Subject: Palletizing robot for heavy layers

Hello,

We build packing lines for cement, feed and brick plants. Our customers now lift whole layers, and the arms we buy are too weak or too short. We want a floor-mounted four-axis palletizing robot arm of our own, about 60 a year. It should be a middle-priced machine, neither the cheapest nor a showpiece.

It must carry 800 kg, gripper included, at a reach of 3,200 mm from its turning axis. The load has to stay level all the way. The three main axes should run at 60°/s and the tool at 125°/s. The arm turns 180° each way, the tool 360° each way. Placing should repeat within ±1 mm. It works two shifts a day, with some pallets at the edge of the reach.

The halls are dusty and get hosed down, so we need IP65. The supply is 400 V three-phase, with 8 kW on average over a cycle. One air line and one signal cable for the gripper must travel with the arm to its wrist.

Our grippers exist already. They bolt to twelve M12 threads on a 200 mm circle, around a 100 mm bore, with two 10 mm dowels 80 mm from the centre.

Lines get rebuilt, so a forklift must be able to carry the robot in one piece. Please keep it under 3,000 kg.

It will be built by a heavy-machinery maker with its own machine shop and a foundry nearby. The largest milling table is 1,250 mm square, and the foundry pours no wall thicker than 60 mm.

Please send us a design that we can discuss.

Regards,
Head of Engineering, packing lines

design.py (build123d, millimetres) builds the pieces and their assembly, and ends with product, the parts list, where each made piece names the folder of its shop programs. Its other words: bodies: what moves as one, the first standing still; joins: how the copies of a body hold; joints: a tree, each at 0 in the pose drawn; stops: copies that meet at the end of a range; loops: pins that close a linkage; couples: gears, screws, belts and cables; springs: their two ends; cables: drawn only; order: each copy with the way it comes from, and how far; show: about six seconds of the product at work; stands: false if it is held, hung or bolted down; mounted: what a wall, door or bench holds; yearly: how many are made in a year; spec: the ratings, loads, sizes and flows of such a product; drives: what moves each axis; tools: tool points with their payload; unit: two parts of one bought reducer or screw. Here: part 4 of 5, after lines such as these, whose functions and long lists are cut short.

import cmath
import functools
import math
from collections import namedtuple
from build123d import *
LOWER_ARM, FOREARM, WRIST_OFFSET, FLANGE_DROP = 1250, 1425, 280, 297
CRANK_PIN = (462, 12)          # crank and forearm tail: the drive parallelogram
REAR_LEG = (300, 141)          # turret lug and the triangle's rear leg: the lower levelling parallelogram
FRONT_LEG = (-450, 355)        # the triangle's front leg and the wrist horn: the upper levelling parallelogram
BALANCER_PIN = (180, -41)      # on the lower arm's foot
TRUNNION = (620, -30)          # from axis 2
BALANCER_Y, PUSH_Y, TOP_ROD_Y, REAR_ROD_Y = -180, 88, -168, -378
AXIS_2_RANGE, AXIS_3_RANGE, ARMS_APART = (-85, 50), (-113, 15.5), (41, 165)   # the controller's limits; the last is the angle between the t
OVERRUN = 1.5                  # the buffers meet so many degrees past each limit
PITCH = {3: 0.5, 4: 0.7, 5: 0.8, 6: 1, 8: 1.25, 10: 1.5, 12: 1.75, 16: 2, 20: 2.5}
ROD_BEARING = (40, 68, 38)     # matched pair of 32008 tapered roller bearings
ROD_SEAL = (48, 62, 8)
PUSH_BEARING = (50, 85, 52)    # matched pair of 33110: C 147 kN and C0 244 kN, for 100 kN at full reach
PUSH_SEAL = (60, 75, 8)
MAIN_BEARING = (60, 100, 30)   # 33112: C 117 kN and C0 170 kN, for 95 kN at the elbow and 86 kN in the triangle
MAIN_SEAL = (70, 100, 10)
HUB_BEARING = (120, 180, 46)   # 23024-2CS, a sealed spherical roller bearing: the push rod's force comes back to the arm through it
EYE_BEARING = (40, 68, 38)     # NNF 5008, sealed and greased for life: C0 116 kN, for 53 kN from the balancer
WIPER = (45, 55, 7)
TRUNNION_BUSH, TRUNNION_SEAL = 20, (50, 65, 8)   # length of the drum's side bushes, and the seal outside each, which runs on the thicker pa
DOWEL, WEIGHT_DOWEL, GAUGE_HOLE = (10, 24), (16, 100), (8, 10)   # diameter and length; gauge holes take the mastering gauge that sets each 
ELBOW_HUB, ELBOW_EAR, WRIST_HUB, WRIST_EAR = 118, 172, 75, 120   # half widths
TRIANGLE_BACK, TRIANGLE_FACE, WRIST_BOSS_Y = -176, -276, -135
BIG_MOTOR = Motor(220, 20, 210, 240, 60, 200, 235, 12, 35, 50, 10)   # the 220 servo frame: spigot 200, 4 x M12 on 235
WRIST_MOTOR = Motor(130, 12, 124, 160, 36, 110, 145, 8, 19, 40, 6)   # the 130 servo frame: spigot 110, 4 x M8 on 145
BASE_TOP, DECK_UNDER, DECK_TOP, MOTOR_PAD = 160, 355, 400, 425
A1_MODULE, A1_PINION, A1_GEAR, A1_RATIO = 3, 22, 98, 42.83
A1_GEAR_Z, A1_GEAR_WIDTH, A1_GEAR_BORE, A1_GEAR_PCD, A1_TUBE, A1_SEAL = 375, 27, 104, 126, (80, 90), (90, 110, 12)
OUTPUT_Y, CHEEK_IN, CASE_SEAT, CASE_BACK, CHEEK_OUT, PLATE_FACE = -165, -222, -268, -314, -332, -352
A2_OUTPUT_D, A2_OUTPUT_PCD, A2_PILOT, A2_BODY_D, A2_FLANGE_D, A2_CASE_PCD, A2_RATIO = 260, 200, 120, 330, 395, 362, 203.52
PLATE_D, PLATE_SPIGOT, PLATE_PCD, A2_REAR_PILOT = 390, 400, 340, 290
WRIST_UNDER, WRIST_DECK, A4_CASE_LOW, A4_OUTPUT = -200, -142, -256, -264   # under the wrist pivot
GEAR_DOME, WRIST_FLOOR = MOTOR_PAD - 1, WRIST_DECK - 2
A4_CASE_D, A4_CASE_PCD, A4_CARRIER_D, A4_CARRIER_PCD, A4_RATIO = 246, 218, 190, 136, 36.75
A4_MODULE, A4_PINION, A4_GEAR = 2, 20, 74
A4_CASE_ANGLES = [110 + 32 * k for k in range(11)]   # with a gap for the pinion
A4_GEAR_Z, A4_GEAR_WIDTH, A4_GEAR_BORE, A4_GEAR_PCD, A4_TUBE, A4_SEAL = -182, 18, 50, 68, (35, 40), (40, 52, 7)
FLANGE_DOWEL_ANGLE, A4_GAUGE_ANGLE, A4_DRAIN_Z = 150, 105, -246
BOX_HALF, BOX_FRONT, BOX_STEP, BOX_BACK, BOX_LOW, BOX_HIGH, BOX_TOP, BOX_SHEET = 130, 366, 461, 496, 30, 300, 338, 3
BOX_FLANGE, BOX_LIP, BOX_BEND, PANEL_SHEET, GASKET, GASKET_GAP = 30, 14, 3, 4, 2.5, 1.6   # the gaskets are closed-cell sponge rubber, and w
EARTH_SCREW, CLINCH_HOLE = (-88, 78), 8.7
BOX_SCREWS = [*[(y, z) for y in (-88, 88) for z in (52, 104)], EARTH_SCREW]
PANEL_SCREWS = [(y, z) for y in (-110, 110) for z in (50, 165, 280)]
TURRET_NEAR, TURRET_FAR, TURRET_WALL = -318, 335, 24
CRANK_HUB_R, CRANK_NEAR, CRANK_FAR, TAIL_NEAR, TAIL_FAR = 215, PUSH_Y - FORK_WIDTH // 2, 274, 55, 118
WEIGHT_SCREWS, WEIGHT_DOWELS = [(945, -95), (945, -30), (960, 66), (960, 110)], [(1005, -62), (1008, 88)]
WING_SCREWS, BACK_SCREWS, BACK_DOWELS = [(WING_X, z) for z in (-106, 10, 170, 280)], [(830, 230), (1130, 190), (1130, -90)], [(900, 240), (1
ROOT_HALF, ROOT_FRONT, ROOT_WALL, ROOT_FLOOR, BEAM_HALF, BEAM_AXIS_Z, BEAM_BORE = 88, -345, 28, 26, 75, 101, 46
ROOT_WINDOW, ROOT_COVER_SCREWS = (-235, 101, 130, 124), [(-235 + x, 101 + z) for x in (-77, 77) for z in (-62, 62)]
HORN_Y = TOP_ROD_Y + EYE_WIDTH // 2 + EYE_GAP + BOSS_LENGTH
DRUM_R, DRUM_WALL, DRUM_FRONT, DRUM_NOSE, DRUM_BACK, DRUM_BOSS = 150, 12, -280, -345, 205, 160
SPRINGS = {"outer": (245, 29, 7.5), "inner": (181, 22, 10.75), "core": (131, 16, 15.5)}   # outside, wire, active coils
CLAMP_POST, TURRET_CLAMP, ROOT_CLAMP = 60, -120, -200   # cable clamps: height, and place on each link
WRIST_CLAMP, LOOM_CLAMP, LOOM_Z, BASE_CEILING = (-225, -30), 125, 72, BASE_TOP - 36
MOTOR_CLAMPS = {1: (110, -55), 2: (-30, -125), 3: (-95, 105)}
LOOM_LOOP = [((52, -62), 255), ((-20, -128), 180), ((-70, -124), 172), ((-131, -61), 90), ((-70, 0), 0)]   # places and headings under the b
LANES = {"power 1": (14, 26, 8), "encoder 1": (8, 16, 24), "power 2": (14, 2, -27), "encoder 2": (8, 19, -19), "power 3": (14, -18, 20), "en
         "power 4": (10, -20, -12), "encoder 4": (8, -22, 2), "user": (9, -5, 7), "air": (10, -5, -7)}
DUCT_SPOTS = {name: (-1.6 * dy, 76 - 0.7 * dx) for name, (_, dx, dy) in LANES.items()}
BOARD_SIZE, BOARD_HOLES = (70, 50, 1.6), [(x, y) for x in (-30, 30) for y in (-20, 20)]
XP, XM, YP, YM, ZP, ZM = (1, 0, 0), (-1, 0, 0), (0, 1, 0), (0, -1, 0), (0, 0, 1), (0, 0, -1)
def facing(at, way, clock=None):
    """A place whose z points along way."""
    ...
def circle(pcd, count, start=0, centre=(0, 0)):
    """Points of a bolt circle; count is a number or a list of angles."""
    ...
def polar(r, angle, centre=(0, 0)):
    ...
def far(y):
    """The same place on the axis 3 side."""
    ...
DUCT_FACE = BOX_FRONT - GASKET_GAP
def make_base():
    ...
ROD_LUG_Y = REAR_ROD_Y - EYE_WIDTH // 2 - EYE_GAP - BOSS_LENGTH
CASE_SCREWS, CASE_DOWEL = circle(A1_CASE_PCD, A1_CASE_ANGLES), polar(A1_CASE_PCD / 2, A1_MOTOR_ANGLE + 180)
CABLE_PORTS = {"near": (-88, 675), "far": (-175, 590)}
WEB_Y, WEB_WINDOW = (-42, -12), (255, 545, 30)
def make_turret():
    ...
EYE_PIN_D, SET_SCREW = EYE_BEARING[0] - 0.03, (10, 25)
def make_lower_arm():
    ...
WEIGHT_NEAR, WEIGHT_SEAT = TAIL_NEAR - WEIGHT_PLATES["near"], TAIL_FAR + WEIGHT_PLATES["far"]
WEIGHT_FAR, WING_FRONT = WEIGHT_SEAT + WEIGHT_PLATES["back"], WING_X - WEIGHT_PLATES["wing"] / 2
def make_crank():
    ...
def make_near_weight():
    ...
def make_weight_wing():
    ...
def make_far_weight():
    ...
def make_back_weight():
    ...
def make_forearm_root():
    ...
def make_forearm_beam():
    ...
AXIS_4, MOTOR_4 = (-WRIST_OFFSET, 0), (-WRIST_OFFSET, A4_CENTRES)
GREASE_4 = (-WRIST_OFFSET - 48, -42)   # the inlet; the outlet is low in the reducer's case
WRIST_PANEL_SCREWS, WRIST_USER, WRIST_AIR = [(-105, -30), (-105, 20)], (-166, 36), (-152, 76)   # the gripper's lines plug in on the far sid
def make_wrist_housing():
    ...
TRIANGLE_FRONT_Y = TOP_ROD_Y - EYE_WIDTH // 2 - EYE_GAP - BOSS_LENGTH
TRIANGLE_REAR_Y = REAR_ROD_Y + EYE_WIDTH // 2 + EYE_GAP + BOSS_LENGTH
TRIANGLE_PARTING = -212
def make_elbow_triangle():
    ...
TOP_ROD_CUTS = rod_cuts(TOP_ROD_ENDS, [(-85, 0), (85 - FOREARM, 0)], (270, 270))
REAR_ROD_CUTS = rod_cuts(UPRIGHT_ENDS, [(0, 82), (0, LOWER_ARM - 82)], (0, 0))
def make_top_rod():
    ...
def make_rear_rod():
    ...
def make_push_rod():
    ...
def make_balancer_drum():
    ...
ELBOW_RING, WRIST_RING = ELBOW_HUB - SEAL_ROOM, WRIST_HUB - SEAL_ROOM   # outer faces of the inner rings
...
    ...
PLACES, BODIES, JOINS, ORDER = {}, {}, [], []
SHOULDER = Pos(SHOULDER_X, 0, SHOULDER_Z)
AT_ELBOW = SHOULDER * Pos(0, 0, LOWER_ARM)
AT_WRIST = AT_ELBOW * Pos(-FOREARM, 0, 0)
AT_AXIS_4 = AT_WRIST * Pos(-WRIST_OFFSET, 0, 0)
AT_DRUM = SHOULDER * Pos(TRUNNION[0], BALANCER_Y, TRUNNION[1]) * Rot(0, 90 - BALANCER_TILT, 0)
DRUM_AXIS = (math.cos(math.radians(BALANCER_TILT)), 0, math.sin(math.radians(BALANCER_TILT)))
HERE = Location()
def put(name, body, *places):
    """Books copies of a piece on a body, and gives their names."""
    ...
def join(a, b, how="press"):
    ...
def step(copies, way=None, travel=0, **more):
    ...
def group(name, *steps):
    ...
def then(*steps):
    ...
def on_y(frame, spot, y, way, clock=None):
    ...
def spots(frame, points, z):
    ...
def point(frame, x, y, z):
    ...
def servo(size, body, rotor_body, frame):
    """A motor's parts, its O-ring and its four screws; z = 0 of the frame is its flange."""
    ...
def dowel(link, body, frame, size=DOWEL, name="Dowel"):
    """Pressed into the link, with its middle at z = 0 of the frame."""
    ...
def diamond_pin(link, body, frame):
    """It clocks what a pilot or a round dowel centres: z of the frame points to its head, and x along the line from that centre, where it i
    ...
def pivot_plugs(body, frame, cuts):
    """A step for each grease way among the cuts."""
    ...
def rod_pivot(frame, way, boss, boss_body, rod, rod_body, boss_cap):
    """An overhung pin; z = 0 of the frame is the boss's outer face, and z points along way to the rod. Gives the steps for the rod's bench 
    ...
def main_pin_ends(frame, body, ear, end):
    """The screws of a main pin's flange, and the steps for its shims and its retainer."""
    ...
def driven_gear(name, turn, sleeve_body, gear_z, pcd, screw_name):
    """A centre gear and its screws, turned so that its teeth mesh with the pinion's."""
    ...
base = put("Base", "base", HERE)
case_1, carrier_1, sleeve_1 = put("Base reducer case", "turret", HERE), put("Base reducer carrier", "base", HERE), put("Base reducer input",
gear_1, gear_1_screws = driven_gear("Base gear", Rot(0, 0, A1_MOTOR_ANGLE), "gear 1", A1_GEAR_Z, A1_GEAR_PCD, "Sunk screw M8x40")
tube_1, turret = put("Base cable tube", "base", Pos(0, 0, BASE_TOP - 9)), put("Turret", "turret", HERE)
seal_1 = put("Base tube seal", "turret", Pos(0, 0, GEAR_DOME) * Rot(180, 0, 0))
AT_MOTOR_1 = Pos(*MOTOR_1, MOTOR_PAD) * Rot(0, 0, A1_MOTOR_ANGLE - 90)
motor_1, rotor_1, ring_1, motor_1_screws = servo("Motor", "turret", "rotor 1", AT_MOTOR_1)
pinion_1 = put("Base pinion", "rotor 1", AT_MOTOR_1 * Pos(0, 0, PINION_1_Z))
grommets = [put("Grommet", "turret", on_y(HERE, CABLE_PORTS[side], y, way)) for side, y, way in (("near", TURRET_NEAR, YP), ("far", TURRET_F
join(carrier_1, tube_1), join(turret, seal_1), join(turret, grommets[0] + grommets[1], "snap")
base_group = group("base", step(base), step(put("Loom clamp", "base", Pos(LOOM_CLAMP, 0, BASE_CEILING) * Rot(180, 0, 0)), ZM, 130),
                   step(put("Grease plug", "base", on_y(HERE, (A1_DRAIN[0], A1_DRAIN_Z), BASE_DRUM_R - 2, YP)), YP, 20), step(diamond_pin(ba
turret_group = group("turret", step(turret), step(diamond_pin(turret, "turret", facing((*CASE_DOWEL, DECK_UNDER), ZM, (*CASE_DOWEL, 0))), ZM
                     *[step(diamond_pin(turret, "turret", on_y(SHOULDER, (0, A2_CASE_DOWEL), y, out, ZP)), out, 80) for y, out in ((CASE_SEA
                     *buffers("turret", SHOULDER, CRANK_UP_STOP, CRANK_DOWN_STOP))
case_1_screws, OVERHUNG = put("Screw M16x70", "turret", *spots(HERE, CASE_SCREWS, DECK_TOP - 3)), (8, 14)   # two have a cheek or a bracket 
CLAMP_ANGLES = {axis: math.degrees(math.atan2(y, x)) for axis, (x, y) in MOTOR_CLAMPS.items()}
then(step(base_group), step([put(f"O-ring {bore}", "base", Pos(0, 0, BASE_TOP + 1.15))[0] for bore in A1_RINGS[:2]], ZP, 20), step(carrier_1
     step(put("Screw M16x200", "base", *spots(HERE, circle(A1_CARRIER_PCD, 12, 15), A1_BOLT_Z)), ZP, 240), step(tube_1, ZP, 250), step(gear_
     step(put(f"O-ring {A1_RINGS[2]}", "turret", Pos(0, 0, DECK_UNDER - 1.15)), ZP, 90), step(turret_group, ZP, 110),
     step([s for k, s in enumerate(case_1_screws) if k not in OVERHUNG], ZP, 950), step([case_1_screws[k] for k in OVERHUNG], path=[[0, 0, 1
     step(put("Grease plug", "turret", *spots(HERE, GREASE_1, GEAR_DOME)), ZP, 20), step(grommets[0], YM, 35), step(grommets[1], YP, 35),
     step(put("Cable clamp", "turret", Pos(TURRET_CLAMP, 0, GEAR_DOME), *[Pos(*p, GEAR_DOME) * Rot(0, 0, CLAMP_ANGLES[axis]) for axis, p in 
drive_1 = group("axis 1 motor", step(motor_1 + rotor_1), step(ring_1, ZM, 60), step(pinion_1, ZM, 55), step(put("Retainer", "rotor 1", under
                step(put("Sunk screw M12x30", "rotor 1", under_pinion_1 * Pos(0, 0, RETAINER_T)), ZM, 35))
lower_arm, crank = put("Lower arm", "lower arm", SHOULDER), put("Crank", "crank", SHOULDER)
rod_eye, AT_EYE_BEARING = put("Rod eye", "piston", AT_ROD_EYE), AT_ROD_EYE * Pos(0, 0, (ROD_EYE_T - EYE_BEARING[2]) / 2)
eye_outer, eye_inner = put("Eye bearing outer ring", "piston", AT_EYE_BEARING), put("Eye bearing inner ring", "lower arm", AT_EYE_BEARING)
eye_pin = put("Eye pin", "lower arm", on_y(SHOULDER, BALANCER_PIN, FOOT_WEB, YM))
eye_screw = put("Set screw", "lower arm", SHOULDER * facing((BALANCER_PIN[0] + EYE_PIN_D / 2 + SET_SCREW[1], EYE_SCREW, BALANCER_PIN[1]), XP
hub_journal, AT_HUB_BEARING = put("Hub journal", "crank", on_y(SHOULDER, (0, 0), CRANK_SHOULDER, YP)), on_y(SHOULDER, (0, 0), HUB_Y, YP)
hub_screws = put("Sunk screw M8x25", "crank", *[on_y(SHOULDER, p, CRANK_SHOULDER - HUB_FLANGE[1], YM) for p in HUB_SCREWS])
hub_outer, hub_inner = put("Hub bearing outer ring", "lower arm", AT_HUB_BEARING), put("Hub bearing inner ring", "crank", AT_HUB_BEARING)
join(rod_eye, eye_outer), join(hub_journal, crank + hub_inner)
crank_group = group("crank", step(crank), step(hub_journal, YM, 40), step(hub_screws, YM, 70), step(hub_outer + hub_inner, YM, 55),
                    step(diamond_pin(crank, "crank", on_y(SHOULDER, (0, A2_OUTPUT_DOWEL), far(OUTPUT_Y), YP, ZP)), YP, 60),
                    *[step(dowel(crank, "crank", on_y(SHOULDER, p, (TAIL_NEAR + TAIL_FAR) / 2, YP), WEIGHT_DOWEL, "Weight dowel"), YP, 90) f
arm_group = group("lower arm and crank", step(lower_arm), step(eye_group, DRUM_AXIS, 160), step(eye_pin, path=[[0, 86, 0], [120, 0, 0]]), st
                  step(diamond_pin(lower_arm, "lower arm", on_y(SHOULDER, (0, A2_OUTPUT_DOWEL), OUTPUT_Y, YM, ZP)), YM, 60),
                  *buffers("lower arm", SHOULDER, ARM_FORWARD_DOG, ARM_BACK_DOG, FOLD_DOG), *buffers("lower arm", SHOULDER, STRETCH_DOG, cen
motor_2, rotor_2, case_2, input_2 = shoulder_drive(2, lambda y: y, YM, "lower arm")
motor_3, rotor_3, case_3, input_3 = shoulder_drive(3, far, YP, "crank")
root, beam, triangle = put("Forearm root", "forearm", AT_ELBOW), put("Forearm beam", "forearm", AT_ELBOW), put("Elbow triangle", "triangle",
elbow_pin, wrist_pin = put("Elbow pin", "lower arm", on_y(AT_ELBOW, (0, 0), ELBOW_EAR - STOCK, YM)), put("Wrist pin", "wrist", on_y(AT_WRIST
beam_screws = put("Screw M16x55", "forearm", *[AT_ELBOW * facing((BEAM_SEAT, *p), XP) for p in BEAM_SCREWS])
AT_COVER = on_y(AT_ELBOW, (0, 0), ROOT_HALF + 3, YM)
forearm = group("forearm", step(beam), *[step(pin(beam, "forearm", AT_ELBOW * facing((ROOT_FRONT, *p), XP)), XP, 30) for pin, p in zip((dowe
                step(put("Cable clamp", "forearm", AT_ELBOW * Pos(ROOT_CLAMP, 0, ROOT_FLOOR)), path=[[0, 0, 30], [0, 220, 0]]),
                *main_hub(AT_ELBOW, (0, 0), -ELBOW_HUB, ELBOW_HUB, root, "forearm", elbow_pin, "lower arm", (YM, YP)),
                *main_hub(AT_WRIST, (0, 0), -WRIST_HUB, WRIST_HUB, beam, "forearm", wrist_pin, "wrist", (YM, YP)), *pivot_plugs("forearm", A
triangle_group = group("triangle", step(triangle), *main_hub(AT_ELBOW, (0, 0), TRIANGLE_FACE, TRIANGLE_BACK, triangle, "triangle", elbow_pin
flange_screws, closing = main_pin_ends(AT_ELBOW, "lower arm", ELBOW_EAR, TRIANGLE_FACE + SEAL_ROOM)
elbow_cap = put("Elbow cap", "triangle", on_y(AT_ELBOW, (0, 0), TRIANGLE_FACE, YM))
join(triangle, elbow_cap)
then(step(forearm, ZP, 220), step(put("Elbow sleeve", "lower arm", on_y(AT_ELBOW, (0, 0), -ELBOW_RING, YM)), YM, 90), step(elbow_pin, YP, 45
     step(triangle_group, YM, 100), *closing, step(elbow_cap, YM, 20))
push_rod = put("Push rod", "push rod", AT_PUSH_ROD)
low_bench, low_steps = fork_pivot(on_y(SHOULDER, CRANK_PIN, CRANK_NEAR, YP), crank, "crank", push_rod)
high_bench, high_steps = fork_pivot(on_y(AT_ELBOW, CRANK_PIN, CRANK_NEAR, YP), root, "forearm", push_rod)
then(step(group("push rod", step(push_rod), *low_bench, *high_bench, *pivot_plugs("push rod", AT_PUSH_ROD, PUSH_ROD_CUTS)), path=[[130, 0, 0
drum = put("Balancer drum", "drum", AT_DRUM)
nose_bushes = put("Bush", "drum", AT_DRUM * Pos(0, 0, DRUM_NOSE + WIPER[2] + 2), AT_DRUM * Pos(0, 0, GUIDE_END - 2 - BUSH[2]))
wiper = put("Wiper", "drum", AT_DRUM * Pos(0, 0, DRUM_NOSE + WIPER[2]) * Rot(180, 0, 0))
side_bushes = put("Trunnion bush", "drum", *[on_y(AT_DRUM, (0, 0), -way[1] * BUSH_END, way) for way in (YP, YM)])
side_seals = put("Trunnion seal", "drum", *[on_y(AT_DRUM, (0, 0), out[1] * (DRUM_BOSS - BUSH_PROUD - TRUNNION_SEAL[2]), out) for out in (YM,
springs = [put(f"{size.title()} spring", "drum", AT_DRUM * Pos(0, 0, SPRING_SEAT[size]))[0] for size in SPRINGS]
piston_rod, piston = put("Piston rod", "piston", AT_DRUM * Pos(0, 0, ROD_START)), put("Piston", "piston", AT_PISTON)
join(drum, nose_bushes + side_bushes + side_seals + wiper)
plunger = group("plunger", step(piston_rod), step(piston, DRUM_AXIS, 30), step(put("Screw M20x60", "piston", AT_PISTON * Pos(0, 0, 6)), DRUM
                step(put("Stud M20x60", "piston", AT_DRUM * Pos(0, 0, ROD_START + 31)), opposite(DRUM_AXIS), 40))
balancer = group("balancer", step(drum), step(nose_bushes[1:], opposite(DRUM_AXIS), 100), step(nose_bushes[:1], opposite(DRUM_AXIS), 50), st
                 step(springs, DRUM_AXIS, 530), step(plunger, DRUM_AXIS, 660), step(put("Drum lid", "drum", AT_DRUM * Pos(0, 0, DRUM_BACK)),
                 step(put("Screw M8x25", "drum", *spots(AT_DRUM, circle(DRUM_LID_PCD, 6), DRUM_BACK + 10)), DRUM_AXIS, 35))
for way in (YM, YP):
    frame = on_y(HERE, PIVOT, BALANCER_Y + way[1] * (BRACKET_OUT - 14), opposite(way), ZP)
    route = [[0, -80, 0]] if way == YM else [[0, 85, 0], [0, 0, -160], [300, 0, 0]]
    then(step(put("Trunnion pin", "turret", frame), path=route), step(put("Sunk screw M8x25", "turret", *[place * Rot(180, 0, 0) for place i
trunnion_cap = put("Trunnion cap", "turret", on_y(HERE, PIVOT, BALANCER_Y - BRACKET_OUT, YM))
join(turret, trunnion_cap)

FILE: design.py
then(step(trunnion_cap, YM, 15), step(put("Lid plug", "drum", *spots(AT_DRUM, LID_PLUGS, DRUM_BACK + 10)), DRUM_AXIS, 20))

# ---------------------------------------------------------------- wrist
wrist = put("Wrist housing", "wrist", AT_WRIST)
case_4, carrier_4, sleeve_4 = put("Wrist reducer case", "wrist", AT_AXIS_4), put("Wrist reducer carrier", "flange", AT_AXIS_4), put("Wrist reducer input", "gear 4", AT_AXIS_4 * Rot(0, 0, 90 + 180 / A4_GEAR))
gear_4, gear_4_screws = driven_gear("Wrist gear", AT_AXIS_4 * Rot(0, 0, 90 + 180 / A4_GEAR), "gear 4", A4_GEAR_Z, A4_GEAR_PCD, "Sunk screw M6x30")
tube_4, seal_4 = put("Wrist cable tube", "flange", AT_AXIS_4 * Pos(0, 0, A4_OUTPUT)), put("Wrist tube seal", "wrist", AT_AXIS_4 * Pos(0, 0, WRIST_FLOOR) * Rot(180, 0, 0))
flange = put("Tool flange", "flange", AT_AXIS_4 * Pos(0, 0, -FLANGE_DROP))
AT_MOTOR_4 = AT_WRIST * Pos(*MOTOR_4, WRIST_DECK) * Rot(0, 0, -90)
motor_4, rotor_4, ring_4, motor_4_screws = servo("Wrist motor", "wrist", "rotor 4", AT_MOTOR_4)
PINION_4_Z = -WRIST_MOTOR.shaft_length - 1
pinion_4 = put("Wrist pinion", "rotor 4", AT_MOTOR_4 * Pos(0, 0, PINION_4_Z))
under_pinion_4 = AT_MOTOR_4 * Pos(0, 0, PINION_4_Z) * Rot(180, 0, 0)
join(carrier_4, tube_4), join(wrist, seal_4)
hanging = lambda places: [place * Rot(180, 0, 0) for place in places]
reducer_4 = group("axis 4 reducer", step(case_4 + carrier_4 + sleeve_4), step(tube_4, ZP, 110), step(gear_4, ZP, 60), step(gear_4_screws, ZP, 45),
                  step(put(f"O-ring {A4_RING}", "wrist", AT_AXIS_4 * Pos(0, 0, WRIST_UNDER - 1.15)), ZP, 80))
drive_4 = group("axis 4 motor", step(motor_4 + rotor_4), step(ring_4, ZM, 50), step(pinion_4, ZM, 45), step(put("Pinion washer", "rotor 4", under_pinion_4), ZM, 15),
                step(put("Sunk screw M6x20", "rotor 4", under_pinion_4 * Pos(0, 0, 5)), ZM, 25))
flange_group = group("flange", step(flange), step(diamond_pin(flange, "flange", AT_AXIS_4 * facing((*FLANGE_DOWEL, A4_OUTPUT), ZP, (*FLANGE_DOWEL, 0))), ZP, 20))
OUTSIDE_WRIST = lambda spot: on_y(AT_WRIST, spot, WRIST_EAR + PANEL_SHEET, YP)
wrist_panel = group("wrist panel", step(put("Wrist panel", "wrist", on_y(AT_WRIST, (0, 0), WRIST_EAR + PANEL_SHEET, YM))),
                    step(put("User connector", "wrist", OUTSIDE_WRIST(WRIST_USER)), YP, 25), step(put("Air port", "wrist", OUTSIDE_WRIST(WRIST_AIR)), YP, 25))
wrist_group = group("wrist", step(wrist), step(reducer_4, ZM, 90), step(put("Screw M10x65", "wrist", *hanging(spots(AT_AXIS_4, circle(A4_CASE_PCD, A4_CASE_ANGLES), A4_CASE_LOW + 11))), ZM, 85),
                    step(flange_group, ZM, 20), step(put("Screw M10x40", "flange", *hanging(spots(AT_AXIS_4, FLANGE_SCREWS, 12 - FLANGE_DROP))), ZM, 60), step(seal_4, ZP, 20),
                    step(put("Grease plug", "wrist", AT_WRIST * Pos(*GREASE_4, WRIST_FLOOR)), ZP, 20), step(put("Grease plug", "wrist", on_y(AT_AXIS_4, (0, A4_DRAIN_Z), A4_CASE_D / 2 - 1, YP)), YP, 20),
                    step(put("Cable clamp", "wrist", AT_WRIST * Pos(*WRIST_CLAMP, WRIST_FLOOR)), ZP, 20), step(drive_4, ZP, 300), step(motor_4_screws, ZP, 170),
                    step(wrist_panel, YP, 25), step(put("Screw M6x16", "wrist", *map(OUTSIDE_WRIST, WRIST_PANEL_SCREWS)), YP, 25))
flange_screws, closing = main_pin_ends(AT_WRIST, "wrist", WRIST_EAR, -WRIST_EAR)
wrist_cap = put("Wrist cap", "wrist", on_y(AT_WRIST, (0, 0), WRIST_BOSS_Y, YM))
join(wrist, wrist_cap)
then(step(wrist_group, XM, 200), step(put("Wrist sleeve", "wrist", on_y(AT_WRIST, (0, 0), -WRIST_RING, YM)), YM, 85), step(wrist_pin, YP, 260), step(flange_screws, YP, 35),
     *closing, step(wrist_cap, YM, 25))

# ---------------------------------------------------------------- levelling rods and counterweights
AT_REAR_ROD, AT_TOP_ROD = SHOULDER * Pos(REAR_LEG[0], REAR_ROD_Y, REAR_LEG[1]), AT_ELBOW * Pos(FRONT_LEG[0], TOP_ROD_Y, FRONT_LEG[1])
rear_rod = put("Rear rod", "rear rod", AT_REAR_ROD)
low_bench, low_steps = rod_pivot(on_y(SHOULDER, REAR_LEG, ROD_LUG_Y, YP), YP, turret, "turret", rear_rod, "rear rod", "Lug cap")
high_bench, high_steps = rod_pivot(on_y(AT_ELBOW, REAR_LEG, TRIANGLE_REAR_Y, YM), YM, triangle, "triangle", rear_rod, "rear rod", "Eye cap")
then(step(group("rear rod", step(rear_rod), *low_bench, *high_bench, *pivot_plugs("rear rod", AT_REAR_ROD, REAR_ROD_CUTS)), XP, 150), *low_steps, *high_steps)
top_rod = put("Top rod", "top rod", AT_TOP_ROD)
low_bench, low_steps = rod_pivot(on_y(AT_ELBOW, FRONT_LEG, TRIANGLE_FRONT_Y, YP), YP, triangle, "triangle", top_rod, "top rod", "Triangle cap")
high_bench, high_steps = rod_pivot(on_y(AT_WRIST, FRONT_LEG, HORN_Y, YM), YM, wrist, "wrist", top_rod, "top rod", "Eye cap")
then(step(group("top rod", step(top_rod), *low_bench, *high_bench, *pivot_plugs("top rod", AT_TOP_ROD, TOP_ROD_CUTS)), ZP, 150), *low_steps, *high_steps)
near_weight = group("near weight", step(put("Near weight", "crank", SHOULDER)), step(put("Weight wing", "crank", SHOULDER), YM, 20),
                    step(put("Sunk screw M12x100", "crank", *[on_y(SHOULDER, p, TAIL_NEAR, YP) for p in WING_SCREWS]), YP, 110))
far_weight, long_screws = put("Far weight", "crank", SHOULDER), lambda name, places, y: put(name, "crank", *[on_y(SHOULDER, p, y, YP) for p in places])

then(step(near_weight, YM, 120), step(far_weight, YP, 180), step(long_screws("Screw M20x260", WEIGHT_SCREWS, WEIGHT_SEAT), YP, 270),
     *[step(dowel(far_weight, "crank", on_y(SHOULDER, p, WEIGHT_SEAT, YP), WEIGHT_DOWEL, "Weight dowel"), YP, 60) for p in BACK_DOWELS],
     step(put("Back weight", "crank", SHOULDER), YP, 60), step(long_screws("Screw M20x240", BACK_SCREWS, WEIGHT_FAR), YP, 270),
     step(put("Forearm cover", "forearm", AT_COVER), YP, 15), step(put("Screw M6x12", "forearm", *[on_y(AT_ELBOW, p, ROOT_HALF + 3, YP) for p in ROOT_COVER_SCREWS]), YP, 20))

# ---------------------------------------------------------------- connector box
shell, roof, floor = put("Box shell", "base", HERE), put("Box roof", "base", HERE), put("Box floor", "base", Pos(0, 0, BOX_LOW))
AT_PANEL, AT_WALL = facing((BOX_BACK + GASKET_GAP, 0, 0), XP), on_y(HERE, (0, 0), BOX_HALF - BOX_SHEET, YM)
INTO_BOX = [[0, -60, 0], [130, 0, 0]]
lips = put("Box lip", "base", *[facing((BOX_BACK - BOX_SHEET, 0, z), XP) for z in (BOX_LOW, BOX_HIGH - BOX_LIP)])
nuts = put("Clinch nut", "base", *[facing((BOX_BACK - BOX_SHEET, *p), XM) for p in PANEL_SCREWS])
join(shell, nuts), join(shell, roof + floor + lips, "weld")   # MAG fillet seams
box = group("box", step(shell), step(nuts, path=[[-15, 0, 0], [0, 0, 320]]), step(floor, ZM, 20), step(roof, ZP, 50), step(lips, XP, 20), step(put("Standoff", "base", *spots(AT_WALL, BOARD_STUDS, 0)), path=INTO_BOX),
            step(put("Battery board", "base", AT_WALL * Pos(*BOARD_AT, 10)), path=INTO_BOX), step(put("Screw M3x6", "base", *spots(AT_WALL, BOARD_STUDS, 10 + BOARD_SIZE[2])), path=INTO_BOX),
            step(put("Battery pack", "base", AT_WALL * Pos(*BATTERY_AT, 0)), path=INTO_BOX), step(put("Screw M3x6", "base", *spots(AT_WALL, BATTERY_SCREWS, 3)), path=INTO_BOX))
panel = group("panel", step(put("Connector panel", "base", AT_PANEL)), step(put("Main connector", "base", *spots(AT_PANEL, MAIN_PLUGS, PANEL_SHEET)), XP, 30),
              step(put("Screw M4x10", "base", *spots(AT_PANEL, [(u + a, v + b) for u, v in MAIN_PLUGS for a, b in PLUG_SCREWS], PANEL_SHEET + 5)), XP, 40),
              step(put("Air port", "base", *spots(AT_PANEL, AIR_PORTS, PANEL_SHEET)), XP, 25), step(put("User connector", "base", AT_PANEL * Pos(*USER_PLUG, PANEL_SHEET)), XP, 25))
then(step(put("Duct gasket", "base", facing((BOX_FRONT - (GASKET + GASKET_GAP) / 2, 0, 0), XP)), XP, 20),
     step(put("Washer M8", "base", *[facing((DUCT_FACE, *p), XP) for p in BOX_SCREWS]), XP, 20), step(box, XP, 30),
     step(put("Screw M8x20", "base", *[facing((BOX_FRONT + BOX_SHEET, *p), XP) for p in BOX_SCREWS]), XP, 150),
     step(put("Panel gasket", "base", AT_PANEL * Pos(0, 0, -(GASKET + GASKET_GAP) / 2)), XP, 20), step(put("Washer M6", "base", *spots(AT_PANEL, PANEL_SCREWS, -GASKET_GAP)), XP, 20), step(panel, XP, 30),
     step(put("Screw M6x16", "base", *spots(AT_PANEL, PANEL_SCREWS, PANEL_SHEET)), XP, 20))


# ================================================================ harness
def bend_up(name, source):
    """From the panel through the duct's gasket and the loom clamp, round a loop under the base and up the tube of axis 1.
    A metre of torsion-rated cable lies free between that clamp and those on the turret, for 180 degrees each way."""
    (_, dx, dy), (y, z) = LANES[name], DUCT_SPOTS[name]
    loop = [["base", [*polar(0.75 * dy, angle + 90, spot), LOOM_Z - 1.15 * dx], (*polar(1, angle), 0)] for spot, angle in LOOM_LOOP]
    return [["base", [BOX_BACK - 12, *source], XM], ["base", [BOX_FRONT + 8, y, z], XM], ["base", [BOX_FRONT - 10, y, z], XM], ["base", [185, y, z], XM], ["base", [LOOM_CLAMP + 8, -dy, LOOM_Z - dx], XM], ["base", [LOOM_CLAMP - 10, -dy, LOOM_Z - dx], XM],
            *loop, ["base", [dx, dy, BASE_TOP - 10], ZP], ["turret", [dx, dy, MOTOR_PAD + 8], ZP]]


def through_clamp(axis, k):
    """A motor's power (0) or encoder (1) lead in its clamp on the turret."""
    angle = CLAMP_ANGLES[axis]
    return [["turret", [*polar(along, angle, polar((-5, 8)[k], angle + 90, MOTOR_CLAMPS[axis])), GEAR_DOME + CLAMP_POST], (*polar(1, angle), 0)] for along in (-10, 10)]


def to_base_motor(k):
    x, y, z = motor_sockets(BIG_MOTOR)[k]
    end = point(AT_MOTOR_1, x + 0.07 * BIG_MOTOR.body, y, z + 28)
    out = (AT_MOTOR_1 * Pos(1, 0, 0)).position - AT_MOTOR_1.position
    return [*through_clamp(1, k), ["turret", [195, -98 + 16 * k, 505], (1, 0, 0.4)], ["turret", [WEB_WINDOW[0] + (-8, 12)[k], sum(WEB_Y) / 2, WEB_WINDOW[1]], (0.1 + 0.3 * k, 1, 0.3)], ["turret", end, tuple(-out)]]


def to_shoulder_motor(k, axis, y, out, port, wall):
    plug = point(on_y(SHOULDER, (0, 0), y(PLATE_FACE), out), *motor_sockets(BIG_MOTOR)[k])
    x, z, s = CABLE_PORTS[port][0] + (-5, 8)[k], CABLE_PORTS[port][1], out[1]
    return [*through_clamp(axis, k), ["turret", [x + 15, s * 205, (z + GEAR_DOME + CLAMP_POST) / 2], (-0.3, s * 0.5, 1)], ["turret", [x, wall - s * 34, z], out], ["turret", [x, wall + s * 8, z], out],
            ["turret", [(x + plug[0]) / 2 + 15 * k, plug[1] - s * 72, (z + plug[2]) / 2], ZP], ["turret", plug, out]]


def to_wrist(lane):
    """Through the lower arm's foot, over the elbow, along the forearm and under the wrist pivot. A bight in the wrist pays out the 145 that axis 3 winds on the beam's nose."""
    y, up = lane
    bight = [["wrist", point(AT_WRIST, u + a * up, y + WRIST_CLAMP[1], v + b * up), way]
             for u, v, a, b, way in ((-86, -35, -1, 0, ZP), (-86, 5, -1, 0, ZP), (-124, 43, 0, -1, XM), (-162, 5, 1, 0, ZM), (-162, -44, 1, 0, ZM))]
    return [["turret", [TURRET_CLAMP, y, GEAR_DOME + CLAMP_POST + up], XM], ["turret", [-255 + up, y, 545 + up], (-0.6, 0, 1)], ["lower arm", point(SHOULDER, -up, y, -190), ZP], ["lower arm", point(SHOULDER, -80 - up, y, 300), ZP], ["lower arm", point(SHOULDER, -62 - up, y - 20, 990), (0.2, 0, 1)],
            ["lower arm", point(SHOULDER, -34 - up, y - 20, 1085), (0.3, 0, 1)], ["lower arm", point(SHOULDER, 30, y - 20, 1135 + up), (1, 0, 0.3)], ["forearm", point(AT_ELBOW, 132 - up, y - 22, 5), ZP], ["forearm", point(AT_ELBOW, 0, y - 15, 115 - up), XM],
            ["forearm", point(AT_ELBOW, ROOT_CLAMP, y, ROOT_FLOOR + CLAMP_POST - up), XM], ["forearm", point(AT_ELBOW, ROOT_FRONT + 40, y, BEAM_AXIS_Z - up), XM], ["forearm", point(AT_ELBOW, ROOT_FRONT - 55, y, BEAM_AXIS_Z - up), XM], ["forearm", point(AT_ELBOW, -1230, y, 20 - up), (-1, 0, -0.2)],
            ["forearm", point(AT_ELBOW, -1328 + up, y, -55), (-0.6, 0, -1)], ["wrist", point(AT_WRIST, 0, y, -95 - up), XM], *bight,
            *[["wrist", point(AT_WRIST, WRIST_CLAMP[0] + along, y + WRIST_CLAMP[1], WRIST_FLOOR + CLAMP_POST - up), XM] for along in (2, -10)]]


def to_wrist_motor(k):
    x, y, z = motor_sockets(WRIST_MOTOR)[k]
    end = point(AT_MOTOR_4, x + 0.07 * WRIST_MOTOR.body, y, z + 20)
    loop = [((-325 - 14 * k, -10, -5), ZP), ((-312 + 12 * k, -48, 38 + 12 * k), (0.3 + 0.7 * k, -1, 0)), ((y - WRIST_OFFSET, -86, 0), ZM), ((y - WRIST_OFFSET, -48, WRIST_DECK + z + 20), YP)]
    return [*[["wrist", point(AT_WRIST, *at), way] for at, way in loop], ["wrist", end, YP]]


def to_wrist_panel(spot, lane):
    """The gripper's own lines go on from the panel, down the tube of axis 4."""
    y, up = lane
    return [["wrist", point(AT_WRIST, -278 - up, y + WRIST_CLAMP[1], -30), ZP], ["wrist", point(AT_WRIST, spot[0] - 45, y - 10, spot[1] + 25), (1, 0.6, 0)],
            ["wrist", point(AT_WRIST, spot[0], 60, spot[1]), YP], ["wrist", point(AT_WRIST, spot[0], WRIST_EAR + PANEL_SHEET - 14, spot[1]), YP]]


def cable(d, finish, *legs):
    return {"d": d, "finish": finish, "through": [[body, list(at), list(way)] for leg in legs for body, at, way in leg]}


def lead(name, source, *legs, finish="black rubber"):
    return cable(LANES[name][0], finish, bend_up(name, source), *legs)


POWER_Y, SIGNAL_Y = MAIN_PLUGS[0][0], MAIN_PLUGS[1][0]
ON_BOARD = lambda u, v: ["base", point(AT_WALL, BOARD_AT[0] + u, BOARD_AT[1] + v, 18), YM]
# Rails, all from the controller's cabinet, which holds the drives, the brake outputs and the two-channel stop circuit that cuts torque and drops the brakes:
#   400 V servo power, connector 1 (size 16B, 40 A inserts): motors 1, 2 and 3, 18 A rated and 45 A peak, 4 x 4 mm2; motor 4, 7 A and 21 A peak, 4 x 1.5 mm2.
#   24 V brakes, connector 1: 1.3 A for each large motor and 0.8 A for the wrist's, one pair in each power cable.
#   5 V encoders, connector 2 (size 16B, 40 pins): 0.15 A each, with the data pair and the winding sensor, to the drives' feedback inputs.
#   3.6 V back-up, under 1 mA: battery pack to the board's J1, and from its J2 to the encoders' battery pins on connector 2. The new pack goes on J3 before the old one comes off.
#   Earth: 10 mm2 from connector 1 to a screw of its own in the base; each power cable earths its motor, and so turret and wrist.
#   User lines, 24 V 2 A, and air, 6 bar: from the base's panel to the wrist's. One of the five air ports has its hose drawn
CABLES = [
    lead("power 1", (POWER_Y, 150), to_base_motor(0)), lead("encoder 1", (SIGNAL_Y, 150), to_base_motor(1)),
    lead("power 2", (POWER_Y, 95), to_shoulder_motor(0, 2, lambda y: y, YM, "near", TURRET_NEAR)), lead("encoder 2", (SIGNAL_Y, 95), to_shoulder_motor(1, 2, lambda y: y, YM, "near", TURRET_NEAR)),
    lead("power 3", (POWER_Y, 113), to_shoulder_motor(0, 3, far, YP, "far", TURRET_FAR)), lead("encoder 3", (SIGNAL_Y, 113), to_shoulder_motor(1, 3, far, YP, "far", TURRET_FAR)),
    lead("power 4", (POWER_Y, 131), to_wrist((-7, -7)), to_wrist_motor(0)), lead("encoder 4", (SIGNAL_Y, 131), to_wrist((7, -7)), to_wrist_motor(1)),
    lead("user", USER_PLUG, to_wrist((7, 7)), to_wrist_panel(WRIST_USER, (7, 7)), finish="grey rubber"), lead("air", AIR_PORTS[2], to_wrist((-7, 7)), to_wrist_panel(WRIST_AIR, (-7, 7)), finish="blue plastic"),
    cable(6, "green rubber", [["base", [BOX_BACK - 12, POWER_Y - 10, 86], XM], ["base", [BOX_FRONT + BOX_SHEET + 9, *EARTH_SCREW], XM]]),
    *[cable(2, colour, [["base", point(AT_WALL, BATTERY_AT[0] + u, BATTERY_AT[1] + 29, 10), ZP], [*ON_BOARD(pin, -17)[:2], YP]]) for colour, u, pin in (("red rubber", -8, -16), ("black rubber", 8, -13.5))],
    cable(4, "grey rubber", [ON_BOARD(12, -17), ["base", [BOX_BACK - 12, SIGNAL_Y + 8, 160], XP]])]

# ================================================================ the parts list
WHITE, BLACK, GREY, STEEL = "#e4e6ee paint", "#1c1c20 paint", "#8c8e92 paint", "steel"
IRON, ALLOY, ALUMINIUM, GEAR_STEEL, SHEET = "ductile iron", "alloy steel 42CrMo4", "aluminium 6061-T6", "case-hardening steel 16MnCr5", "mild steel S235"
MADE = {
    **{name: (IRON, WHITE) for name in ("Turret", "Lower arm", "Crank", "Forearm root", "Forearm beam", "Elbow triangle", "Balancer drum", "Motor plate")},
    "Base": (IRON, BLACK), "Wrist housing": ("aluminium A356", WHITE), "Top rod": (IRON, GREY), "Rear rod": (IRON, "#74777e paint"), "Push rod": (ALLOY, "#5e6168 paint"),
    **{name: (SHEET, WHITE) for name in ("Near weight", "Weight wing", "Far weight", "Back weight")},
    **{name: (ALUMINIUM, WHITE) for name in TURNED if name.endswith(" cap")},
    **{name: (ALLOY, "blackened steel") for name in TURNED if name.endswith(" pin")}, "Fork pin": (ALLOY, WHITE), "Piston rod": (ALLOY, "chrome"), "Tool flange": (ALLOY, "blackened steel"),
    **{name: ("steel C45", STEEL) for name in TURNED if name.lower().endswith(("spacer", "sleeve", "retainer", "ring", "washer", "tube", "piston", "journal"))}, "Rod eye": (ALLOY, "blackened steel"),
    **{name: (GEAR_STEEL, STEEL) for name in GEARS}, **{f"{size.title()} spring": ("spring steel", BLACK) for size in SPRINGS},
    **{name: (SHEET, BLACK) for name in ("Box shell", "Box roof", "Box floor", "Box lip", "Connector panel")}, "Forearm cover": (SHEET, WHITE), "Wrist panel": (SHEET, WHITE), "Drum lid": (SHEET, WHITE),
    "Panel gasket": ("foam", "black rubber"), "Duct gasket": ("foam", "black rubber"), "Battery board": ("FR4", "green plastic")}


def bought(name, grams, finish=STEEL, material="steel", **more):
    return {"bought": name, "grams": grams, "finish": finish, "material": material, **more}


def male(d, pitch, a, b):
    return [{"male": True, "d": d, "pitch": pitch, "from": [0, 0, a], "to": [0, 0, b]}]


def motor_parts(size, name, m, grams):
    finishes = {"case": BLACK, "stator": "copper", "brake": "zinc steel", "encoder": "green plastic", "rotor": STEEL}
    parts = {f"{size} {part}": bought(name, g, finish) for (part, finish), g in zip(finishes.items(), grams)}
    parts[f"{size} rotor"]["threads"] = tapped([(0, 0)], shaft_screw(m), -m.shaft_length, 28 - m.shaft_length)
    return parts


# The reducers have their classes' ratings, ratios and masses; their outsides and bolt circles are fitted to the castings
BASE_REDUCER = "hollow cycloidal reducer with main bearings and seals, RV-900C class, 8820 N m, 44100 N m of tilt, ratio 42.83"
SHOULDER_REDUCER = "cycloidal reducer with main bearings, seals and input gear, RV-700N class, 7000 N m, ratio 203.52"
WRIST_REDUCER = "hollow cycloidal reducer with main bearings and seals, RV-100C class, 980 N m, ratio 36.75"
BOUGHT = {
    **motor_parts("Motor", "AC servo motor 400 V 7.5 kW, 48 N m at 1500 rpm, 119 N m peak, 3000 rpm at most, with 24 V brake of 72 N m and absolute encoder", BIG_MOTOR, (13000, 15000, 4500, 400, 11000)),
    **motor_parts("Wrist motor", "AC servo motor 400 V 2.5 kW, 8 N m at 3000 rpm, 24 N m peak, 5000 rpm at most, with 24 V brake of 12 N m and absolute encoder", WRIST_MOTOR, (2900, 3600, 1100, 200, 2200)),
    "Base reducer case": bought(BASE_REDUCER, 92000, BLACK, threads=tapped(CASE_SCREWS, 16, DECK_UNDER, DECK_UNDER - 36)),
    "Base reducer carrier": bought(BASE_REDUCER, 121000, "blackened steel"),
    "Base reducer input": bought(BASE_REDUCER, 12000, threads=tapped(circle(A1_GEAR_PCD, 6), 8, A1_GEAR_Z, A1_GEAR_Z - 18)),
    "Shoulder reducer case": bought(SHOULDER_REDUCER, 36000, threads=tapped(circle(PLATE_PCD, 6), 12, A2_BACK_Z, A2_BACK_Z - 26)),
    "Shoulder reducer carrier": bought(SHOULDER_REDUCER, 64000), "Shoulder reducer input": bought(SHOULDER_REDUCER, 2000),
    "Wrist reducer case": bought(WRIST_REDUCER, 7500, "blackened steel", threads=[{"male": False, "d": 10, "pitch": PITCH[10], "from": [0, A4_CASE_D / 2, A4_DRAIN_Z], "to": [0, A4_CASE_D / 2 - 14, A4_DRAIN_Z]}]),
    "Wrist reducer carrier": bought(WRIST_REDUCER, 10500, "blackened steel", threads=tapped(FLANGE_SCREWS, 10, A4_OUTPUT, A4_OUTPUT + 24)),
    "Wrist reducer input": bought(WRIST_REDUCER, 1500, threads=tapped(circle(A4_GEAR_PCD, 6), 6, A4_GEAR_Z, A4_GEAR_Z - 14)),
    **{f"Rod bearing {part}": bought("matched pair of tapered roller bearings 32008, 40 x 68 x 38", g) for part, g in (("cone", 350), ("cup", 200))},
    **{f"Push bearing {part}": bought("matched pair of tapered roller bearings 33110, 50 x 85 x 52", g) for part, g in (("cone", 760), ("cup", 420))},
    **{f"Main bearing {part}": bought("tapered roller bearing 33112, 60 x 100 x 30", g) for part, g in (("cone", 600), ("cup", 320))},
    **{f"Eye bearing {part} ring": bought("sealed full-complement roller bearing NNF 5008, 40 x 68 x 38", 260) for part in ("inner", "outer")},
    **{f"Hub bearing {part} ring": bought("sealed spherical roller bearing 23024-2CS, 120 x 180 x 46", 2100) for part in ("inner", "outer")},
    **{name: bought("shaft seal DIN 3760 A {} x {} x {}".format(*size), g, "black rubber", "rubber NBR")
       for name, size, g in (("Rod seal", ROD_SEAL, 15), ("Push seal", PUSH_SEAL, 22), ("Main seal", MAIN_SEAL, 45), ("Base tube seal", A1_SEAL, 55), ("Wrist tube seal", A4_SEAL, 10), ("Trunnion seal", TRUNNION_SEAL, 25))},
    "Bush": bought("wrapped steel bush with PTFE lining, ISO 3547 45 x 50 x 30", 85, "zinc steel"),
    "Trunnion bush": bought("wrapped steel bush with PTFE lining, ISO 3547 45 x 50 x 20", 57, "zinc steel"),
    "Wiper": bought("metal-cased rod wiper 45 x 55 x 7", 15, "black rubber", "rubber NBR"), "Shim": bought("shim rings DIN 988 48 x 60, a pack of 1 nominal in steps of 0.05", 8),
    "Buffer": bought("polyurethane buffer 40 x 12 with M8 stud", 35, "#d8dae0 plastic", "TPU", threads=male(8, PITCH[8], 0, -10)),
    "Grommet": bought("cable grommet for a 48 hole", 30, "black rubber", "rubber EPDM"),
    "Main connector": bought("heavy-duty connector size 16B, bulkhead housing with insert, 500 V 40 A", 260, "grey paint", "aluminium"),
    "Air port": bought("bulkhead air fitting 3/8 inch with plug, M16 x 1.5", 45, "brass", "brass", threads=male(16, 1.5, 0, -14)),
    "User connector": bought("circular connector 24 pins with cap, M25 x 1.5", 90, "zinc steel", "aluminium", threads=male(25, 1.5, 0, -14)),
    "Standoff": bought("hexagon spacer M3 x 10, male and female", 2, "brass", "brass", threads=male(3, PITCH[3], 0, -3) + tapped([(0, 0)], 3, 10, 3)),
    "Battery pack": bought("protected lithium encoder battery pack 3.6 V 5.2 Ah in its holder", 60, "black plastic", "ABS"),
    "Cable clamp": bought("lined cable clamp 30 on a post with M8 stud", 90, "zinc steel", threads=male(8, PITCH[8], 0, -10)),
    "Loom clamp": bought("lined cable clamp 70 on a post with M8 stud", 160, "zinc steel", threads=male(8, PITCH[8], 0, -10)),
    "Lid plug": bought("blanking plug M25 x 1.5", 40, WHITE, threads=male(25, 1.5, 0, -10)),
    "Grease plug": {"bought": "ISO4026 M10x10"}, "Pivot plug": {"bought": "ISO4026 M6x6"},
    "Diamond pin": bought("hardened diamond locating pin 9.96 x 24 for holes 10 H7, head 12 long with lands 1 wide", 11),
    "Dowel": {"bought": "ISO2338 10x24"}, "Weight dowel": {"bought": "ISO2338 16x100"}, "Stud M20x60": {"bought": "ROD M20x60"}, "Set screw": {"bought": "ISO4026 M10x25"},
    "Washer M6": {"bought": "ISO7089 M6"}, "Washer M8": {"bought": "ISO7089 M8"}, "Clinch nut": {"bought": "CLINCH M6"},

    # Screws are class 12.9, the stud and sunk screws 10.9. All are set with anaerobic thread locker, which also seals those that enter a grease room or the box.
    **{name: {"bought": f"ORING {name.split()[1]}x3"} for name in PLACES if name.startswith("O-ring")},
    **{name: {"bought": "ISO4762 " + name.split()[1], "finish": "blackened steel"} for name in PLACES if name.startswith("Screw")},
    **{name: {"bought": "ISO10642 " + name.split()[2], "finish": WHITE if name.endswith("x60") else "blackened steel"} for name in PLACES if name.startswith("Sunk screw")}}


def copies(name, piece):
    return [place * piece for place in PLACES[name]]


def screws(name):
    d, length = map(int, name.split()[-1][1:].split("x"))
    return copies(name, make_screw(BOUGHT[name]["bought"].split()[0], d, length))


if __name__ == "__main__":
    assembly = Compound(children=[
        *copies("Base", make_base()),  # Base
        *copies("Turret", make_turret()),  # Turret
        *copies("Lower arm", make_lower_arm()),  # Lower arm
        *copies("Crank", make_crank()),  # Crank
        *copies("Near weight", make_near_weight()),  # Near weight
        *copies("Weight wing", make_weight_wing()),  # Weight wing
        *copies("Far weight", make_far_weight()),  # Far weight
        *copies("Back weight", make_back_weight()),  # Back weight
        *copies("Forearm root", make_forearm_root()),  # Forearm root
        *copies("Forearm beam", make_forearm_beam()),  # Forearm beam
        *copies("Wrist housing", make_wrist_housing()),  # Wrist housing
        *copies("Elbow triangle", make_elbow_triangle()),  # Elbow triangle
        *copies("Top rod", make_top_rod()),  # Top rod
        *copies("Rear rod", make_rear_rod()),  # Rear rod
        *copies("Push rod", make_push_rod()),  # Push rod
        *copies("Balancer drum", make_balancer_drum()),  # Balancer drum
        *copies("Eye cap", make_eye_cap()),  # Eye cap
        *copies("Lug cap", make_lug_cap()),  # Lug cap
        *copies("Triangle cap", make_triangle_cap()),  # Triangle cap
        *copies("Elbow cap", make_elbow_cap()),  # Elbow cap
        *copies("Wrist cap", make_wrist_cap()),  # Wrist cap
        *copies("Trunnion cap", make_trunnion_cap()),  # Trunnion cap
        *copies("Rod pin", make_rod_pin()),  # Rod pin
        *copies("Rod spacer", make_rod_spacer()),  # Rod spacer
        *copies("Retainer", make_retainer()),  # Retainer
        *copies("Fork pin", make_fork_pin()),  # Fork pin
        *copies("Fork sleeve", make_fork_sleeve()),  # Fork sleeve
        *copies("Fork retainer", make_fork_retainer()),  # Fork retainer
        *copies("Seal ring", make_seal_ring()),  # Seal ring
        *copies("Elbow pin", make_elbow_pin()),  # Elbow pin
        *copies("Wrist pin", make_wrist_pin()),  # Wrist pin
        *copies("Elbow sleeve", make_elbow_sleeve()),  # Elbow sleeve
        *copies("Wrist sleeve", make_wrist_sleeve()),  # Wrist sleeve
        *copies("Main retainer", make_main_retainer()),  # Main retainer
        *copies("Trunnion pin", make_trunnion_pin()),  # Trunnion pin
        *copies("Hub journal", make_hub_journal()),  # Hub journal
        *copies("Eye pin", make_eye_pin()),  # Eye pin
        *copies("Piston rod", make_piston_rod()),  # Piston rod
        *copies("Piston", make_piston()),  # Piston
        *copies("Rod eye", make_rod_eye()),  # Rod eye
        *copies("Outer spring", make_outer_spring()),  # Outer spring
        *copies("Inner spring", make_inner_spring()),  # Inner spring
        *copies("Core spring", make_core_spring()),  # Core spring
        *copies("Motor plate", make_motor_plate()),  # Motor plate
        *copies("Tool flange", make_tool_flange()),  # Tool flange
        *copies("Base cable tube", make_base_cable_tube()),  # Base cable tube
        *copies("Wrist cable tube", make_wrist_cable_tube()),  # Wrist cable tube
        *copies("Pinion washer", make_pinion_washer()),  # Pinion washer
        *copies("Base gear", make_base_gear()),  # Base gear
        *copies("Base pinion", make_base_pinion()),  # Base pinion
        *copies("Wrist gear", make_wrist_gear()),  # Wrist gear
        *copies("Wrist pinion", make_wrist_pinion()),  # Wrist pinion
        *copies("Box shell", make_box_shell()),  # Box shell
        *copies("Box roof", make_box_roof()),  # Box roof
        *copies("Box floor", make_box_floor()),  # Box floor
        *copies("Box lip", make_box_lip()),  # Box lip
        *copies("Connector panel", make_connector_panel()),  # Connector panel
        *copies("Panel gasket", make_panel_gasket()),  # Panel gasket
        *copies("Duct gasket", make_duct_gasket()),  # Duct gasket
        *copies("Forearm cover", make_forearm_cover()),  # Forearm cover
        *copies("Wrist panel", make_wrist_panel()),  # Wrist panel
        *copies("Drum lid", make_drum_lid()),  # Drum lid
        *copies("Battery board", make_battery_board()),  # Battery board
        *copies("Motor case", make_motor_case(BIG_MOTOR)),  # Motor case
        *copies("Motor stator", make_motor_stator(BIG_MOTOR)),  # Motor stator
        *copies("Motor brake", make_motor_brake(BIG_MOTOR)),  # Motor brake
        *copies("Motor encoder", make_motor_encoder(BIG_MOTOR)),  # Motor encoder
        *copies("Motor rotor", make_motor_rotor(BIG_MOTOR)),  # Motor rotor
        *copies("Wrist motor case", make_motor_case(WRIST_MOTOR)),  # Wrist motor case
        *copies("Wrist motor stator", make_motor_stator(WRIST_MOTOR)),  # Wrist motor stator
        *copies("Wrist motor brake", make_motor_brake(WRIST_MOTOR)),  # Wrist motor brake
        *copies("Wrist motor encoder", make_motor_encoder(WRIST_MOTOR)),  # Wrist motor encoder
        *copies("Wrist motor rotor", make_motor_rotor(WRIST_MOTOR)),  # Wrist motor rotor
        *copies("Base reducer case", make_base_case()),  # Base reducer case
        *copies("Base reducer carrier", make_base_carrier()),  # Base reducer carrier
        *copies("Base reducer input", make_base_input_sleeve()),  # Base reducer input
        *copies("Shoulder reducer case", make_shoulder_case()),  # Shoulder reducer case
        *copies("Shoulder reducer carrier", make_shoulder_carrier()),  # Shoulder reducer carrier
        *copies("Shoulder reducer input", make_shoulder_input_gear()),  # Shoulder reducer input
        *copies("Wrist reducer case", make_wrist_case()),  # Wrist reducer case
        *copies("Wrist reducer carrier", make_wrist_carrier()),  # Wrist reducer carrier
        *copies("Wrist reducer input", make_wrist_input_sleeve()),  # Wrist reducer input
        *copies("Rod bearing cone", make_inner_ring(ROD_BEARING)),  # Rod bearing cone
        *copies("Rod bearing cup", make_outer_ring(ROD_BEARING)),  # Rod bearing cup
        *copies("Rod seal", make_seal(ROD_SEAL)),  # Rod seal
        *copies("Push bearing cone", make_inner_ring(PUSH_BEARING)),  # Push bearing cone
        *copies("Push bearing cup", make_outer_ring(PUSH_BEARING)),  # Push bearing cup
        *copies("Push seal", make_seal(PUSH_SEAL)),  # Push seal
        *copies("Eye bearing inner ring", make_inner_ring(EYE_BEARING)),  # Eye bearing inner ring
        *copies("Eye bearing outer ring", make_outer_ring(EYE_BEARING)),  # Eye bearing outer ring
        *copies("Main bearing cone", make_inner_ring(MAIN_BEARING)),  # Main bearing cone
        *copies("Main bearing cup", make_outer_ring(MAIN_BEARING)),  # Main bearing cup
        *copies("Main seal", make_seal(MAIN_SEAL)),  # Main seal
        *copies("Hub bearing inner ring", make_inner_ring(HUB_BEARING)),  # Hub bearing inner ring
        *copies("Hub bearing outer ring", make_outer_ring(HUB_BEARING)),  # Hub bearing outer ring
        *copies("Base tube seal", make_seal(A1_SEAL)),  # Base tube seal
        *copies("Wrist tube seal", make_seal(A4_SEAL)),  # Wrist tube seal
        *copies("Bush", make_bush()),  # Bush
        *copies("Trunnion bush", make_bush(TRUNNION_BUSH)),  # Trunnion bush
        *copies("Trunnion seal", make_seal(TRUNNION_SEAL)),  # Trunnion seal
        *copies("Wiper", make_seal(WIPER)),  # Wiper
        *copies("Shim", make_shim()),  # Shim
        *copies("Buffer", make_buffer()),  # Buffer
        *copies("Grommet", make_grommet()),  # Grommet
        *copies("Main connector", make_main_plug()),  # Main connector
        *copies("Air port", make_port(16, 22)),  # Air port
        *copies("User connector", make_port(25, 32)),  # User connector
        *copies("Standoff", make_standoff()),  # Standoff
        *copies("Battery pack", make_battery()),  # Battery pack
        *copies("Dowel", make_dowel(DOWEL)),  # Dowel
        *copies("Diamond pin", make_diamond_pin()),  # Diamond pin
        *copies("Weight dowel", make_dowel(WEIGHT_DOWEL)),  # Weight dowel
        *copies("Cable clamp", make_cable_clamp()),  # Cable clamp
        *copies("Loom clamp", make_cable_clamp(70, BASE_CEILING - LOOM_Z)),  # Loom clamp
        *copies("Lid plug", make_lid_plug()),  # Lid plug
        *copies("Clinch nut", make_clinch_nut()),  # Clinch nut
        *copies("Washer M6", make_washer(6.4, 12)),  # Washer M6
        *copies("Washer M8", make_washer(8.4, 16)),  # Washer M8
        *copies("Grease plug", make_screw("ISO4026", 10, 10)),  # Grease plug
        *copies("Pivot plug", make_screw("ISO4026", 6, 6)),  # Pivot plug
        *copies("Set screw", make_screw("ISO4026", *SET_SCREW)),  # Set screw
        *copies("Stud M20x60", make_screw("ROD", 20, 60)),  # Stud M20x60
        *copies("O-ring 112", make_o_ring(112)),  # O-ring 112
        *copies("O-ring 182", make_o_ring(182)),  # O-ring 182
        *copies("O-ring 195", make_o_ring(195)),  # O-ring 195
        *copies("O-ring 202", make_o_ring(202)),  # O-ring 202
        *copies("O-ring 226", make_o_ring(226)),  # O-ring 226
        *copies("O-ring 298", make_o_ring(298)),  # O-ring 298
        *copies("O-ring 350", make_o_ring(350)),  # O-ring 350
        *copies("O-ring 450", make_o_ring(450)),  # O-ring 450
        *screws("Screw M10x40"),  # Screw M10x40
        *screws("Screw M10x65"),  # Screw M10x65
        *screws("Screw M12x35"),  # Screw M12x35
        *screws("Screw M16x160"),  # Screw M16x160
        *screws("Screw M16x200"),  # Screw M16x200
        *screws("Screw M16x55"),  # Screw M16x55
        *screws("Screw M16x70"),  # Screw M16x70
        *screws("Screw M20x60"),  # Screw M20x60
        *screws("Screw M20x240"),  # Screw M20x240
        *screws("Screw M20x260"),  # Screw M20x260
        *screws("Screw M3x6"),  # Screw M3x6
        *screws("Screw M4x10"),  # Screw M4x10
        *screws("Screw M6x12"),  # Screw M6x12
        *screws("Screw M6x16"),  # Screw M6x16
        *screws("Screw M8x20"),  # Screw M8x20
        *screws("Screw M8x25"),  # Screw M8x25
        *screws("Sunk screw M12x100"),  # Sunk screw M12x100
        *screws("Sunk screw M12x30"),  # Sunk screw M12x30
        *screws("Sunk screw M12x60"),  # Sunk screw M12x60
        *screws("Sunk screw M6x20"),  # Sunk screw M6x20
        *screws("Sunk screw M6x30"),  # Sunk screw M6x30
        *screws("Sunk screw M8x25"),  # Sunk screw M8x25
        *screws("Sunk screw M8x40"),  # Sunk screw M8x40
    ])


def hinge(name, on, moves, frame, spot=(0, 0), y=0, axis=YP, **more):
    return {"name": name, "type": "hinge", "on": on, "moves": moves, "at": point(frame, spot[0], y, spot[1]), "axis": list(axis), **more}


def closes(a, b, frame, spot, y):
    return {"between": [a, b], "at": point(frame, spot[0], y, spot[1]), "axis": list(YP)}


product = {
    "name": "Four-axis palletizing robot, 800 kg, 3200 mm",
    "yearly": 60,
    "pieces": {**{name: {"folder": name.lower().replace(" ", "_"), "material": material, "finish": finish} for name, (material, finish) in MADE.items()}, **BOUGHT},
    "bodies": BODIES,
    "joins": JOINS,
    "joints": [
        hinge("axis 1", "base", "turret", HERE, (0, DECK_UNDER), axis=ZP, range=[-180, 180]),
        # The controller keeps the angle between the two arms within 41 to 165 degrees, where the push rod pulls 100 kN, so each reaches its ends only with the other set to suit; the two ranges stand here apart
        hinge("axis 2", "turret", "lower arm", SHOULDER, y=OUTPUT_Y, range=list(AXIS_2_RANGE), after={"axis 3": -10}),
        hinge("triangle pivot", "lower arm", "triangle", AT_ELBOW, y=TRIANGLE_PARTING),
        # Axis 3 is the forearm's angle to the floor, so it is taken against the level triangle; both turn on the lower arm's pin, and the crank drives it 1:1
        hinge("axis 3", "triangle", "forearm", AT_ELBOW, range=list(AXIS_3_RANGE), after={"axis 2": -59.5}),
        hinge("crank", "turret", "crank", SHOULDER, y=far(OUTPUT_Y)),
        hinge("wrist pivot", "forearm", "wrist", AT_WRIST),
        hinge("axis 4", "wrist", "flange", AT_AXIS_4, (0, A4_OUTPUT), axis=ZP, range=[-360, 360]),
        hinge("push rod pivot", "crank", "push rod", SHOULDER, CRANK_PIN, PUSH_Y),
        hinge("rear rod pivot", "turret", "rear rod", SHOULDER, REAR_LEG, REAR_ROD_Y),
        hinge("top rod pivot", "triangle", "top rod", AT_ELBOW, FRONT_LEG, TOP_ROD_Y),
        hinge("trunnion", "turret", "drum", SHOULDER, TRUNNION, BALANCER_Y),
        {"name": "balancer stroke", "type": "slide", "on": "drum", "moves": "piston", "at": point(AT_DRUM, 0, 0, DRUM_NOSE), "axis": list(DRUM_AXIS), "range": [-168, 5]},
        hinge("centre gear 1", "turret", "gear 1", HERE, (0, A1_GEAR_Z), axis=ZP), hinge("motor 1", "turret", "rotor 1", AT_MOTOR_1, axis=ZP),
        hinge("motor 2", "turret", "rotor 2", SHOULDER, y=PLATE_FACE), hinge("motor 3", "turret", "rotor 3", SHOULDER, y=far(PLATE_FACE)),
        hinge("centre gear 4", "wrist", "gear 4", AT_AXIS_4, (0, A4_GEAR_Z), axis=ZP), hinge("motor 4", "wrist", "rotor 4", AT_MOTOR_4, axis=ZP)],
    "loops": [closes("push rod", "forearm", AT_ELBOW, CRANK_PIN, PUSH_Y), closes("rear rod", "triangle", AT_ELBOW, REAR_LEG, REAR_ROD_Y),
              closes("top rod", "wrist", AT_WRIST, FRONT_LEG, TOP_ROD_Y), closes("piston", "lower arm", SHOULDER, BALANCER_PIN, BALANCER_Y)],
    "couples": [
        {"follows": "centre gear 1", "drive": "axis 1", "ratio": A1_RATIO, "between": sleeve_1 + carrier_1, "unit": True},
        {"follows": "motor 1", "drive": "centre gear 1", "ratio": -A1_GEAR / A1_PINION, "between": pinion_1 + gear_1},
        {"follows": "motor 2", "drive": "axis 2", "ratio": A2_RATIO, "between": input_2 + ["Shoulder reducer carrier-1"], "unit": True},
        {"follows": "motor 3", "drive": "crank", "ratio": A2_RATIO, "between": input_3 + ["Shoulder reducer carrier-2"], "unit": True},
        {"follows": "centre gear 4", "drive": "axis 4", "ratio": -A4_RATIO, "between": sleeve_4 + carrier_4, "unit": True},
        {"follows": "motor 4", "drive": "centre gear 4", "ratio": -A4_GEAR / A4_PINION, "between": pinion_4 + gear_4}],

    "stops": [{"joint": "axis 2", "at": AXIS_2_RANGE[0] - OVERRUN, "between": ["Turret-1", "Buffer-3"]}, {"joint": "axis 2", "at": AXIS_2_RANGE[1] + OVERRUN, "between": ["Turret-1", "Buffer-4"]},
              {"joint": "axis 3", "at": AXIS_3_RANGE[0] - OVERRUN, "between": ["Buffer-1", "Crank-1"]}, {"joint": "axis 3", "at": AXIS_3_RANGE[1] + OVERRUN, "between": ["Buffer-2", "Crank-1"]}],
